Hello,

We supply cell biology laboratories and need our own flat-bottomed 96-well cell culture microplate: sterile, single-use and cheap. We expect to use 1,000,000 a year. Each goes in the bin after one experiment, so it should weigh no more than 55 g empty.

It must run in readers, washers and stackers of any make, so please keep to ANSI/SLAS 1 to 4: base 127.76 x 85.48 mm, height 14.35 mm (each ±0.25), wells at 9 mm pitch, and A1 centred 14.38 and 11.24 mm from the base edges. The base flange is 2.41 mm high. Only in the middle of the long sides, where our robots grip with up to 20 N a jaw, may it rise, to 6.85 mm at most.

Users put up to 320 µl in a well and look at the cells, or read them, from below. We need at least 25 mm² of flat, clear floor per well, no thicker than 1 mm and free of marks. Floors must not touch the bench or the plate below in a stack. Cells must attach: water contact angle below 70°. Plates must arrive sterile to SAL 10⁻⁶.

A stray drop must not run into the next well, and an adhesive film must seal every well separately. The film is pressed on with a 50 N roller. We also use a loose lid. People must see at once which end is column 1, and need somewhere to write.

Robots stack open plates and may set them down 0.7 mm off centre. The plate should centre itself and then slide no more than 0.5 mm either way.

Some users spin plates at 2000 x g with 200 µl a well, in carriers that support only the base edge. Otherwise the plate sits at 37 °C in a humid incubator, never above 60 °C, and its outside is wiped with 70% ethanol.

Regards

## Design

## What the standards leave free

The footprint, height and well grid are given. The grid is centred: (127.76 − 11 x 9)/2 = 14.38 mm and (85.48 − 7 x 9)/2 = 11.24 mm. What remains is the shape of the wells, how they are carried, and how the base meets jaws and other plates.

The loads are a 20 N grip on each long side, a 50 N roller on top, and the centrifuge. With a 48 g plate, the spin gives (48 + 96 x 0.2) g x 9.81 m/s² x 2000 = 1318 N, spread over the wells and carried only at the base edge. This decides the structure.

## Carrying 96 wells from the edge

| Option | Result |
|---|---|
| Separate frame with a bonded clear floor | 96 joints that can leak, adhesive beside the sample, and a second operation. Rejected. |
| Solid block with 96 bores | About 76 cm³ from the floors up, or 80 g at 1.05 g/cm³, before any flange. Well over the 55 g allowed. Rejected. |
| Separate cups hanging from a 1.5 mm deck | Only the deck crosses the line between two rows. Taken as a beam over the plate's width: 1318 x 81/8 = 13,300 N·mm, over 123 x 1.5²/6 = 46 mm³, gives 290 MPa. It breaks. Rejected. |
| Cups tied to their neighbours by full-height webs | The same line now has 12 webs 9.6 mm deep, with a section modulus of about 960 mm³: 14 MPa on average. Chosen. |

The webs are 3.2 mm wide under the deck and 2.9 mm at the floors. They also help the mould. Neighbouring cups are only 9 − 8.4 = 0.6 mm apart under the deck, and without webs a steel blade that thin would have to stand 9.6 mm tall in each gap. With webs, the steel fills only the larger cells between four cups. The web flanks are hollow, R1 under the deck, and run into the cups without a corner.

The deck is 1.5 mm thick between the wells and 2 mm in its margin, where the whole load passes to the wall. The outer cups meet the margin with R0.9 roots, because stress gathers there.

## The well, from the floor up

- **Floor:** 6.38 mm across and 0.85 mm thick. A 0.15 mm corner radius leaves about 29 mm² flat.
- **Height:** the floor's underside hangs 2.85 mm above the bench. That leaves a well 10.65 mm deep.
- **Bore:** it widens to 6.9 mm, a taper of 1.4° a side, so the core pin releases. The volume to the brim is 369 µl. At 320 µl the liquid stands about 1.3 mm below the rim.
- **Cup wall:** 0.80 to 0.86 mm, close to the floor's thickness.
- **Rim:** each well has its own rim, 0.4 mm above the deck, which a stray drop must climb. All rims lie in one plane. A small flare opens the mouth to 7.1 mm and leaves a 0.53 mm land for the film. A wider flare would eat into that land.

## An edge for jaws, lids and stacks

The flange is 2.41 mm high and stands 2.2 mm out from the body. This gives a lid's skirt room inside the footprint. In the middle of each long side the flange rises to 6.5 mm over a 20 mm length, flush with the footprint, so jaws have a taller face than the low flange offers. A lid's skirt has 14.35 − 6.5 = 7.85 mm below the rims before it meets these bars.

Five gussets inside each long wall, at 18 mm pitch, keep the wall square to the deck when it is squeezed. They sit between wells and stop short of the cups. One rib in the middle of each short wall runs on under the deck to the roots of the cups.

For stacking, the flange drops over the deck below and the step inside it lands on the deck's edge. A plain flange 1.3 mm thick would leave about 1.1 mm of slide a side. Thickening it all round would cure that, but would add plastic everywhere. Eight rounded pads, two near each corner and 0.8 mm proud, bring the play down to 0.32 mm. A 0.5 mm lead-in at their feet catches a plate set down off centre.

The two body corners at column 1 are cut 5 mm at 45°. They mark that end and can key a lid, while the footprint below keeps all four corners. A matt field of 4.5 x 42 mm, 0.1 mm deep, lies in the opposite margin for writing.

## One shot of clear plastic

| Piece or step | Material | Process | Why |
|---|---|---|---|
| Plate | clear medical polystyrene | injection moulding | clear, cheap, and cells attach once it is treated |
| Well surface | none added | vacuum oxygen plasma, sent out | makes the plastic wettable without changing its shape |
| Sterilising | none added | electron beam in the wrap, sent out | no heat, which polystyrene would not stand |

Polycarbonate is tougher but dearer, and its heat resistance is not needed at 60 °C. Polypropylene is too cloudy to read through. Thermoforming suits the volume, but a well 1.5 times as deep as its mouth would stretch the floor thin and uneven.

Moulding asks these things of the shape:

- **Straight pull:** no undercuts. Draft is 1° on walls and cups, 0.5° on rib sides and 10° on rim flanks.
- **Release:** the plate shrinks onto 96 polished pins, so a stripper takes it off them first. Ejectors then push under the deck, between the cups and along the wall, never on a window.
- **Gate:** at the foot of the back pinch bar, on the parting line. Its scar stays off the deck and floors.
- **Shrinkage:** 0.5% is 0.64 mm over the length, more than the tolerance, so the tool is cut oversize.

## From mould to carton

1. Mould, strip, eject, trim the gate and cool the plate flat.
2. Inspect it, then treat it with plasma. Nothing touches the wells afterwards.
3. Add the bought lid, wrap singly and pack.
4. Irradiate the closed cartons.

## Check against the brief

| Target | Verdict |
|---|---|
| Base, height, grid | Met at nominal size; ±0.25 mm to be tested on mouldings |
| Flange 2.41 mm; 6.85 mm at most mid-side | Met: 2.41 and 6.5 mm |
| 55 g at most | Met: 48 g |
| 320 µl a well | Met: 369 µl to the brim |
| 25 mm² flat floor, 1 mm thick at most | Met: 29 mm², 0.85 mm |
| Floors clear and free of marks | To be tested; no gate or ejector touches them |
| Floors touch nothing | Met: 2.85 mm above the bench, 1.04 mm above the rims below in a stack |
| Stray drops, film seal | To be tested; separate 0.4 mm rims, 0.53 mm lands |
| Column 1 marked, writing space, lid | Marking and writing met: cut corners, matt field. Lid to be tried on the 2.2 mm ledge; its skirt may reach 7.85 mm below the rims at most |
| Set down 0.7 mm off centre | Met: the feet of the pads leave 0.84 mm a side, and their 45° lead-in guides the plate in |
| Slide 0.5 mm at most | Met at nominal size: 0.32 mm a side. Not shown over the tolerance: plates at opposite ends of ±0.25 mm would slide 0.32 + 0.25 = 0.57 mm, so the mould must keep pads and deck edge within 0.18 mm a side between them |
| Grip 20 N | To be tested; estimated 12 MPa tension behind the bar, but 46 MPa compression on the middle gusset's tip, still to be cleared |
| Roller 50 N | To be tested; at mid-span it bends the plate like 100 N spread out, one-thirteenth of the spin load |
| 2000 x g on the base edge | Missed: in a slippery carrier the ribs reach their strength at about 650 x g; with a mat or a grippy carrier, to be tested |
| Contact angle below 70° | To be tested; treatment set for 53 to 61° |
| Sterile to SAL 10⁻⁶ | To be tested |
| 37 °C, 60 °C at most, ethanol wipe | Temperature met: polystyrene softens at about 90 °C; wiping to be tested |
| Cheap, 1,000,000 a year | Not costed; cavities and cycle time for that number still to be worked out |

The centrifuge is the main weak spot. The estimated peak is 34 MPa at the roots of the outer cups, against a strength of about 45 MPa. This counts on the carrier keeping the flange from spreading, by a mat or by friction of about 0.35. With no friction, the rib tips would reach their strength at an estimated 650 x g, so slippery carriers would need a pad under the wells, which the brief's carriers lack. A plate that breaks in the rotor spills cultures and leaves sharp splinters, so before release the plate must be strengthened, within its 55 g, and proved by a spin at 2000 x g on a slippery edge. Still to be worked out is how the ribs, margin and flange can carry 2000/650 = 3.1 times as much on such an edge, with the 7 g that are left. The model does not yet have this strengthening.

Two smaller points remain. The grip puts an estimated 46 MPa of local compression on the tip of the middle gusset, just over the 45 MPa used above. Before release that tip must be made broader where it meets the deck, or cleared by a sum against the plastic's strength in compression. The wide webs may also leave slight sink on the sides of the wells, though not on the windows.

design.py (build123d, millimetres) builds the pieces and their assembly, and ends with product, the parts list, where each made piece names the folder of its shop programs. Its other words: bodies: what moves as one, the first standing still; order: each copy with the way it comes from, and how far; yearly: how many are made in a year; spec: the ratings, loads, sizes and flows of such a product.

FILE: design.py
"""96-well cell culture microplate, flat bottom, 350 ul: one moulding of clear polystyrene."""

from math import radians, tan

from build123d import *


# Base and height: ANSI/SLAS 1, 2 and 3, short flange with interruptions
LENGTH, WIDTH, HEIGHT = 127.76, 85.48, 14.35
CORNER_R = 3.18
FLANGE_H, FLANGE_W = 2.41, 2.2
BAR_L, BAR_R = 20, 0.8  # pinch bars for a robot's jaws
BAR_H = 6.5  # under the standard's 6.85

# Body
WALL, DECK_T = 1.5, 1.5
MARGIN_T = 2  # the deck between wall and wells, which carries them in a centrifuge
SKIRT_T, LEDGE_T = 1.3, 1.0  # side and top of the flange
DRAFT, RIB_DRAFT, TIP_DRAFT = 1.0, 0.5, 5  # walls and cups, sides of the ribs, tips of the end ribs
STEP_DRAFT = 10  # flanks of the rims and of the writing field
CUT_CORNER = 5  # marks column 1 and keys a lid
BODY_R, INSIDE_R, EDGE_R = 1.5, 0.8, 0.3
ROOT_R, RIB_ROOT_R = 0.5, 0.25  # inside corners of the walls, and of the ribs
FIELD_X, FIELD_W, FIELD_L = 57.5, 4.5, 42  # writing field, matt from the mould
FIELD_DEPTH = 0.1

# Wells: ANSI/SLAS 4, A1 at 14.38 and 11.24 from the edges of the base
COLUMNS, ROWS, PITCH = 12, 8, 9
MOUTH_D, RIM_D, RIM_H = 6.9, 8.3, 0.4
FLARE = 0.1  # lead-in at a mouth; it leaves a land of 0.5 for a sealing film
WELL_DEPTH, FLOOR_D, FLOOR_T = 10.65, 6.38, 0.85  # 32 mm2 with its corner radius, 369 ul to the brim
RIM_FOOT = 0.1
WELL_R = 0.15  # round a floor
CUP_D = 8.4  # outside of a well, under the deck
WEB_R = 1.0  # hollow flanks of the webs that tie each cup to the next
CUP_ROOT_R = 0.9  # where the outer cups meet the margin

# Ribs and stacking pads
RIB_T = 1.0
GUSSETS, GUSSET_PITCH = 5, 2 * PITCH
GUSSET_TOP, GUSSET_FOOT = 2.8, 1  # reach from the wall
END_RIB_L = 7.8
END_RIB_H = 2.8
PAD_X, PAD_Y, PAD_R, PAD_REACH = 50, 30, 4.5, 0.8  # they centre the plate on the deck of another
LEAD_IN = 0.5  # at the foot of a pad

DECK_Z = HEIGHT - RIM_H
CEILING_Z, MARGIN_Z = DECK_Z - DECK_T, DECK_Z - MARGIN_T
LEDGE_Z = FLANGE_H - LEDGE_T
FLOOR_Z = HEIGHT - WELL_DEPTH
CUP_H = CEILING_Z - FLOOR_Z + FLOOR_T
CEILING = Plane((0, 0, CEILING_Z), x_dir=(1, 0, 0), z_dir=(0, 0, -1))  # underside of the deck
ON_BASE, UNDER_TOP = ((Align.CENTER, Align.CENTER, end) for end in (Align.MIN, Align.MAX))


def body_outline(inset, radius):
    """Plan of the wall at its foot, with the two cut corners."""
    with BuildSketch() as plan:
        Rectangle(LENGTH - 2 * FLANGE_W, WIDTH - 2 * FLANGE_W)
        chamfer(plan.vertices().group_by(Axis.X)[0], CUT_CORNER)
        offset(amount=-inset, kind=Kind.INTERSECTION)
        fillet(plan.vertices(), radius)
    return plan.sketch


def flange(plan, height, inset, bar_r, edge_r):
    """The flange with its two pinch bars, or the room inside them."""
    with BuildPart() as base:
        extrude(plan, amount=height)
        draft(base.faces().filter_by(Plane.XY, reverse=True), Plane.XY, DRAFT)
        with BuildSketch():
            Rectangle(BAR_L - 2 * inset, WIDTH - 2 * inset)
        extrude(amount=BAR_H - inset, taper=DRAFT)
        fillet(base.edges().filter_by(Axis.Y).filter_by_position(Axis.X, -BAR_L, BAR_L), bar_r)
        fillet(base.faces().sort_by(Axis.Z)[-1].edges().filter_by(Axis.X), edge_r)  # runs on all round
    return base.part


def gusset(end_rib=False):
    """A tapered rib on the -x side of a wall that stands at x = 0; its back runs out to the flange."""
    back, low = FLANGE_W + WALL, MARGIN_Z - END_RIB_H
    with BuildPart() as rib:
        with BuildSketch(Plane.XZ) as side:
            Polygon((back, FLANGE_H), (back, MARGIN_Z), (-GUSSET_TOP, MARGIN_Z), (-GUSSET_FOOT, FLANGE_H), align=None)
            if end_rib:
                Polygon((0, low), (0, MARGIN_Z), (-END_RIB_L, MARGIN_Z), (END_RIB_H * tan(radians(TIP_DRAFT)) - END_RIB_L, low), align=None)
            fillet([corner for corner in side.vertices() if corner.X < 0 and corner.Y < (low + MARGIN_Z) / 2], INSIDE_R)
        extrude(amount=RIB_T / 2, both=True)
        draft(rib.faces().filter_by(Plane.XZ), CEILING, RIB_DRAFT)
        fillet(rib.faces().sort_by(Axis.Z)[0].edges().filter_by(Axis.X), EDGE_R)
    return rib.part


def well_block():
    """The 96 cups, still solid, tied by webs along the rows and columns."""
    with BuildPart() as block:
        with BuildSketch(CEILING):
            with GridLocations(PITCH, PITCH, COLUMNS, ROWS):
                Circle(CUP_D / 2 + WEB_R)
            offset(amount=-WEB_R)
        extrude(amount=CUP_H)
        draft(block.faces().filter_by(Plane.XY, reverse=True), CEILING, DRAFT)
    return block.part


def hollow():
    """The room under the plate, less the pads, ribs and cups that stand in it."""
    wall_x, wall_y = (size / 2 - FLANGE_W - WALL for size in (LENGTH, WIDTH))
    pad_x, pad_y = (size / 2 - SKIRT_T - PAD_REACH + PAD_R for size in (LENGTH, WIDTH))
    # Inside of the flange, with two stacking pads at each corner
    with BuildSketch() as plan:
        Rectangle(LENGTH - 2 * SKIRT_T, WIDTH - 2 * SKIRT_T)
        with GridLocations(2 * PAD_X, 2 * pad_y, 2, 2):
            Circle(PAD_R, mode=Mode.SUBTRACT)
        with GridLocations(2 * pad_x, 2 * PAD_Y, 2, 2):
            Circle(PAD_R, mode=Mode.SUBTRACT)
        fillet(plan.vertices(), CORNER_R - SKIRT_T)
    side_rib, end_rib = gusset(), gusset(end_rib=True)
    with BuildPart() as room:
        add(flange(plan.sketch, LEDGE_Z, SKIRT_T, ROOT_R, EDGE_R))
        # Inside of the body
        extrude(body_outline(WALL, INSIDE_R), amount=MARGIN_Z, taper=DRAFT)
        fillet(room.edges().group_by(Axis.Z)[-1], ROOT_R)
        # Five gussets on each long wall
        with PolarLocations(wall_y, 2, start_angle=90), GridLocations(0, GUSSET_PITCH, 1, GUSSETS):
            add(side_rib, mode=Mode.SUBTRACT)
        fillet(room.new_edges, RIB_ROOT_R)
        # Cups hang from the deck, which is thinner between them than in its margin
        Box((COLUMNS - 1) * PITCH, (ROWS - 1) * PITCH, CEILING_Z, align=ON_BASE)
        add(well_block(), mode=Mode.SUBTRACT)
        margin, cells = room.faces().filter_by(Plane.XY).group_by(Axis.Z)[-2:]
        fillet(margin[0].inner_wires()[0].edges(), CUP_ROOT_R)
        chamfer(cells.edges(), EDGE_R)
        # One rib on each short wall, which runs on under the deck into the roots of the cups
        with PolarLocations(wall_x, 2):
            add(end_rib, mode=Mode.SUBTRACT)
        fillet(room.new_edges, RIB_ROOT_R)
    return room.part


def make_plate():
    room = hollow()
    with BuildSketch() as footprint:
        RectangleRounded(LENGTH, WIDTH, CORNER_R)
    with BuildPart() as plate:
        add(flange(footprint.sketch, FLANGE_H, 0, BAR_R, EDGE_R))
        # Wall and deck
        extrude(body_outline(0, BODY_R), amount=DECK_Z, taper=DRAFT)
        fillet(plate.new_edges, ROOT_R)
        fillet(plate.edges().group_by(Axis.Z)[-1], EDGE_R)
        # Writing field
        with BuildSketch(Plane.XY.offset(DECK_Z)), Locations((FIELD_X, 0)):
            Rectangle(FIELD_W, FIELD_L)
        extrude(amount=-FIELD_DEPTH, taper=STEP_DRAFT, mode=Mode.SUBTRACT)
        # Rims and bores
        with Locations((0, 0, DECK_Z)), GridLocations(PITCH, PITCH, COLUMNS, ROWS):
            Cone(RIM_D / 2, RIM_D / 2 - RIM_H * tan(radians(STEP_DRAFT)), RIM_H, align=ON_BASE)
            Cone(RIM_D / 2 + RIM_FOOT, RIM_D / 2 - RIM_FOOT, 2 * RIM_FOOT, align=ON_BASE)
        with Locations((0, 0, FLOOR_Z)), GridLocations(PITCH, PITCH, COLUMNS, ROWS):
            Cone(FLOOR_D / 2, MOUTH_D / 2, WELL_DEPTH, align=ON_BASE, mode=Mode.SUBTRACT)
        fillet(plate.edges(Select.LAST).group_by(Axis.Z)[0], WELL_R)
        with Locations((0, 0, HEIGHT)), GridLocations(PITCH, PITCH, COLUMNS, ROWS):
            Cone(MOUTH_D / 2 - FLARE, MOUTH_D / 2 + FLARE, 4 * FLARE, align=UNDER_TOP, mode=Mode.SUBTRACT)
        # Underside, and the lead-in that cuts the feet of the pads
        add(room, mode=Mode.SUBTRACT)
        with BuildSketch():
            add(footprint.sketch)
            offset(amount=LEAD_IN - SKIRT_T - PAD_REACH)
        extrude(amount=PAD_REACH, taper=45, mode=Mode.SUBTRACT)
    return plate.part


if __name__ == "__main__":
    assembly = Compound(children=[
        Location() * make_plate(),  # Plate-1
    ])

PINCH = [0, -WIDTH / 2, (FLANGE_H + BAR_H) / 2]  # where fingers or jaws take the plate
GRAMS = 48  # empty
WEIGHT = round(GRAMS * 9.81 / 1000, 2)  # newtons
RCF, SPIN_UL = 2000, 200  # on its flange alone, in a plate carrier that keeps this from spreading, with so much in each well
SPIN_LOAD = round((GRAMS + COLUMNS * ROWS * SPIN_UL / 1000) * 9.81 / 1000 * RCF)  # newtons

product = {
    "name": "96-well cell culture microplate, flat bottom, 350 ul",
    "yearly": 1_000_000,
    "pieces": {"Plate": {"folder": "plate", "material": "PS medical", "finish": "clear"}},
    "bodies": {"plate": ["Plate-1"]},
    "order": [{"put": ["Plate-1"]}],
    "spec": {
        "size": [LENGTH, WIDTH, HEIGHT],
        "grams": GRAMS,
        "mates": [["Plate-1", "SBS plate"], ["Plate-1", "SBS top"], ["Plate-1", "wells 96"]],
        "wetted": ["Plate-1"],
        "meets": ["water", "ethanol"],
        "range_c": [-20, 60],
        "rcf": RCF,
        "surface": "wells treated for tissue culture by vacuum oxygen plasma, water contact angle 53 to 61 deg",
        "sterile": "wrapped singly with its lid, electron beam to ISO 11137, SAL 1e-6",
        "loads": [
            {"on": "Plate-1", "newtons": 50, "way": [0, 0, -1], "at": [0, 0, DECK_Z]},  # a sealing roller
            {"on": "Plate-1", "newtons": 20, "way": [0, 1, 0], "at": PINCH},  # a gripper's jaw
            {"on": "Plate-1", "newtons": SPIN_LOAD, "way": [0, 0, -1]},  # a centrifuge, spread over all the wells
        ],
        "acts": [
            {"act": "lift", "mate": "bench", "from": 0, "to": 30, "grip": "Plate-1", "at": PINCH,
             "by": ["weight"], "curve": [[0, 0], [0.5, WEIGHT], [30, WEIGHT]], "source": "worked"},
            {"act": "plate lid", "mate": "SBS lid", "from": 0, "to": 10, "hold": "Plate-1",
             "by": ["the lid's weight"], "curve": [[0, 0], [0.5, 0.2], [10, 0.2]], "source": "a usual lid of 20 g"},
            {"act": "fill a well", "mate": "pipette tip", "from": 0, "to": WELL_DEPTH, "hold": "Plate-1",
             "by": ["the tip meeting the floor"], "curve": [[0, 0], [WELL_DEPTH - 0.2, 0], [WELL_DEPTH, 1]], "source": "estimated"},
            {"act": "seal peel", "mate": "sealing film", "from": 0, "to": 125, "hold": "Plate-1",
             "by": ["adhesive"], "curve": [[0, 0], [10, 12], [20, 8], [115, 8], [125, 0]], "source": "estimated from usual values"},
            {"act": "plate grip", "mate": "gripper", "from": 0, "to": 0.25, "grip": "Plate-1", "at": PINCH,
             "by": ["bending of the long walls and the deck"], "curve": [[0, 0], [0.25, 20]], "source": "worked"},
            {"act": "plate in nest", "mate": "SBS nest", "from": 0, "to": 5, "grip": "Plate-1", "at": PINCH,
             "by": ["the nest's spring on the flange"], "curve": [[0, 0], [2.6, 0], [3.5, 4], [4.8, 2], [5, 6]], "source": "estimated from usual values"},
            {"act": "unstack", "mate": "another plate", "from": 0, "to": 10, "grip": "Plate-1", "at": PINCH,
             "by": ["weight"], "curve": [[0, 0], [0.5, WEIGHT], [10, WEIGHT]], "source": "worked"},
        ],
    },
}
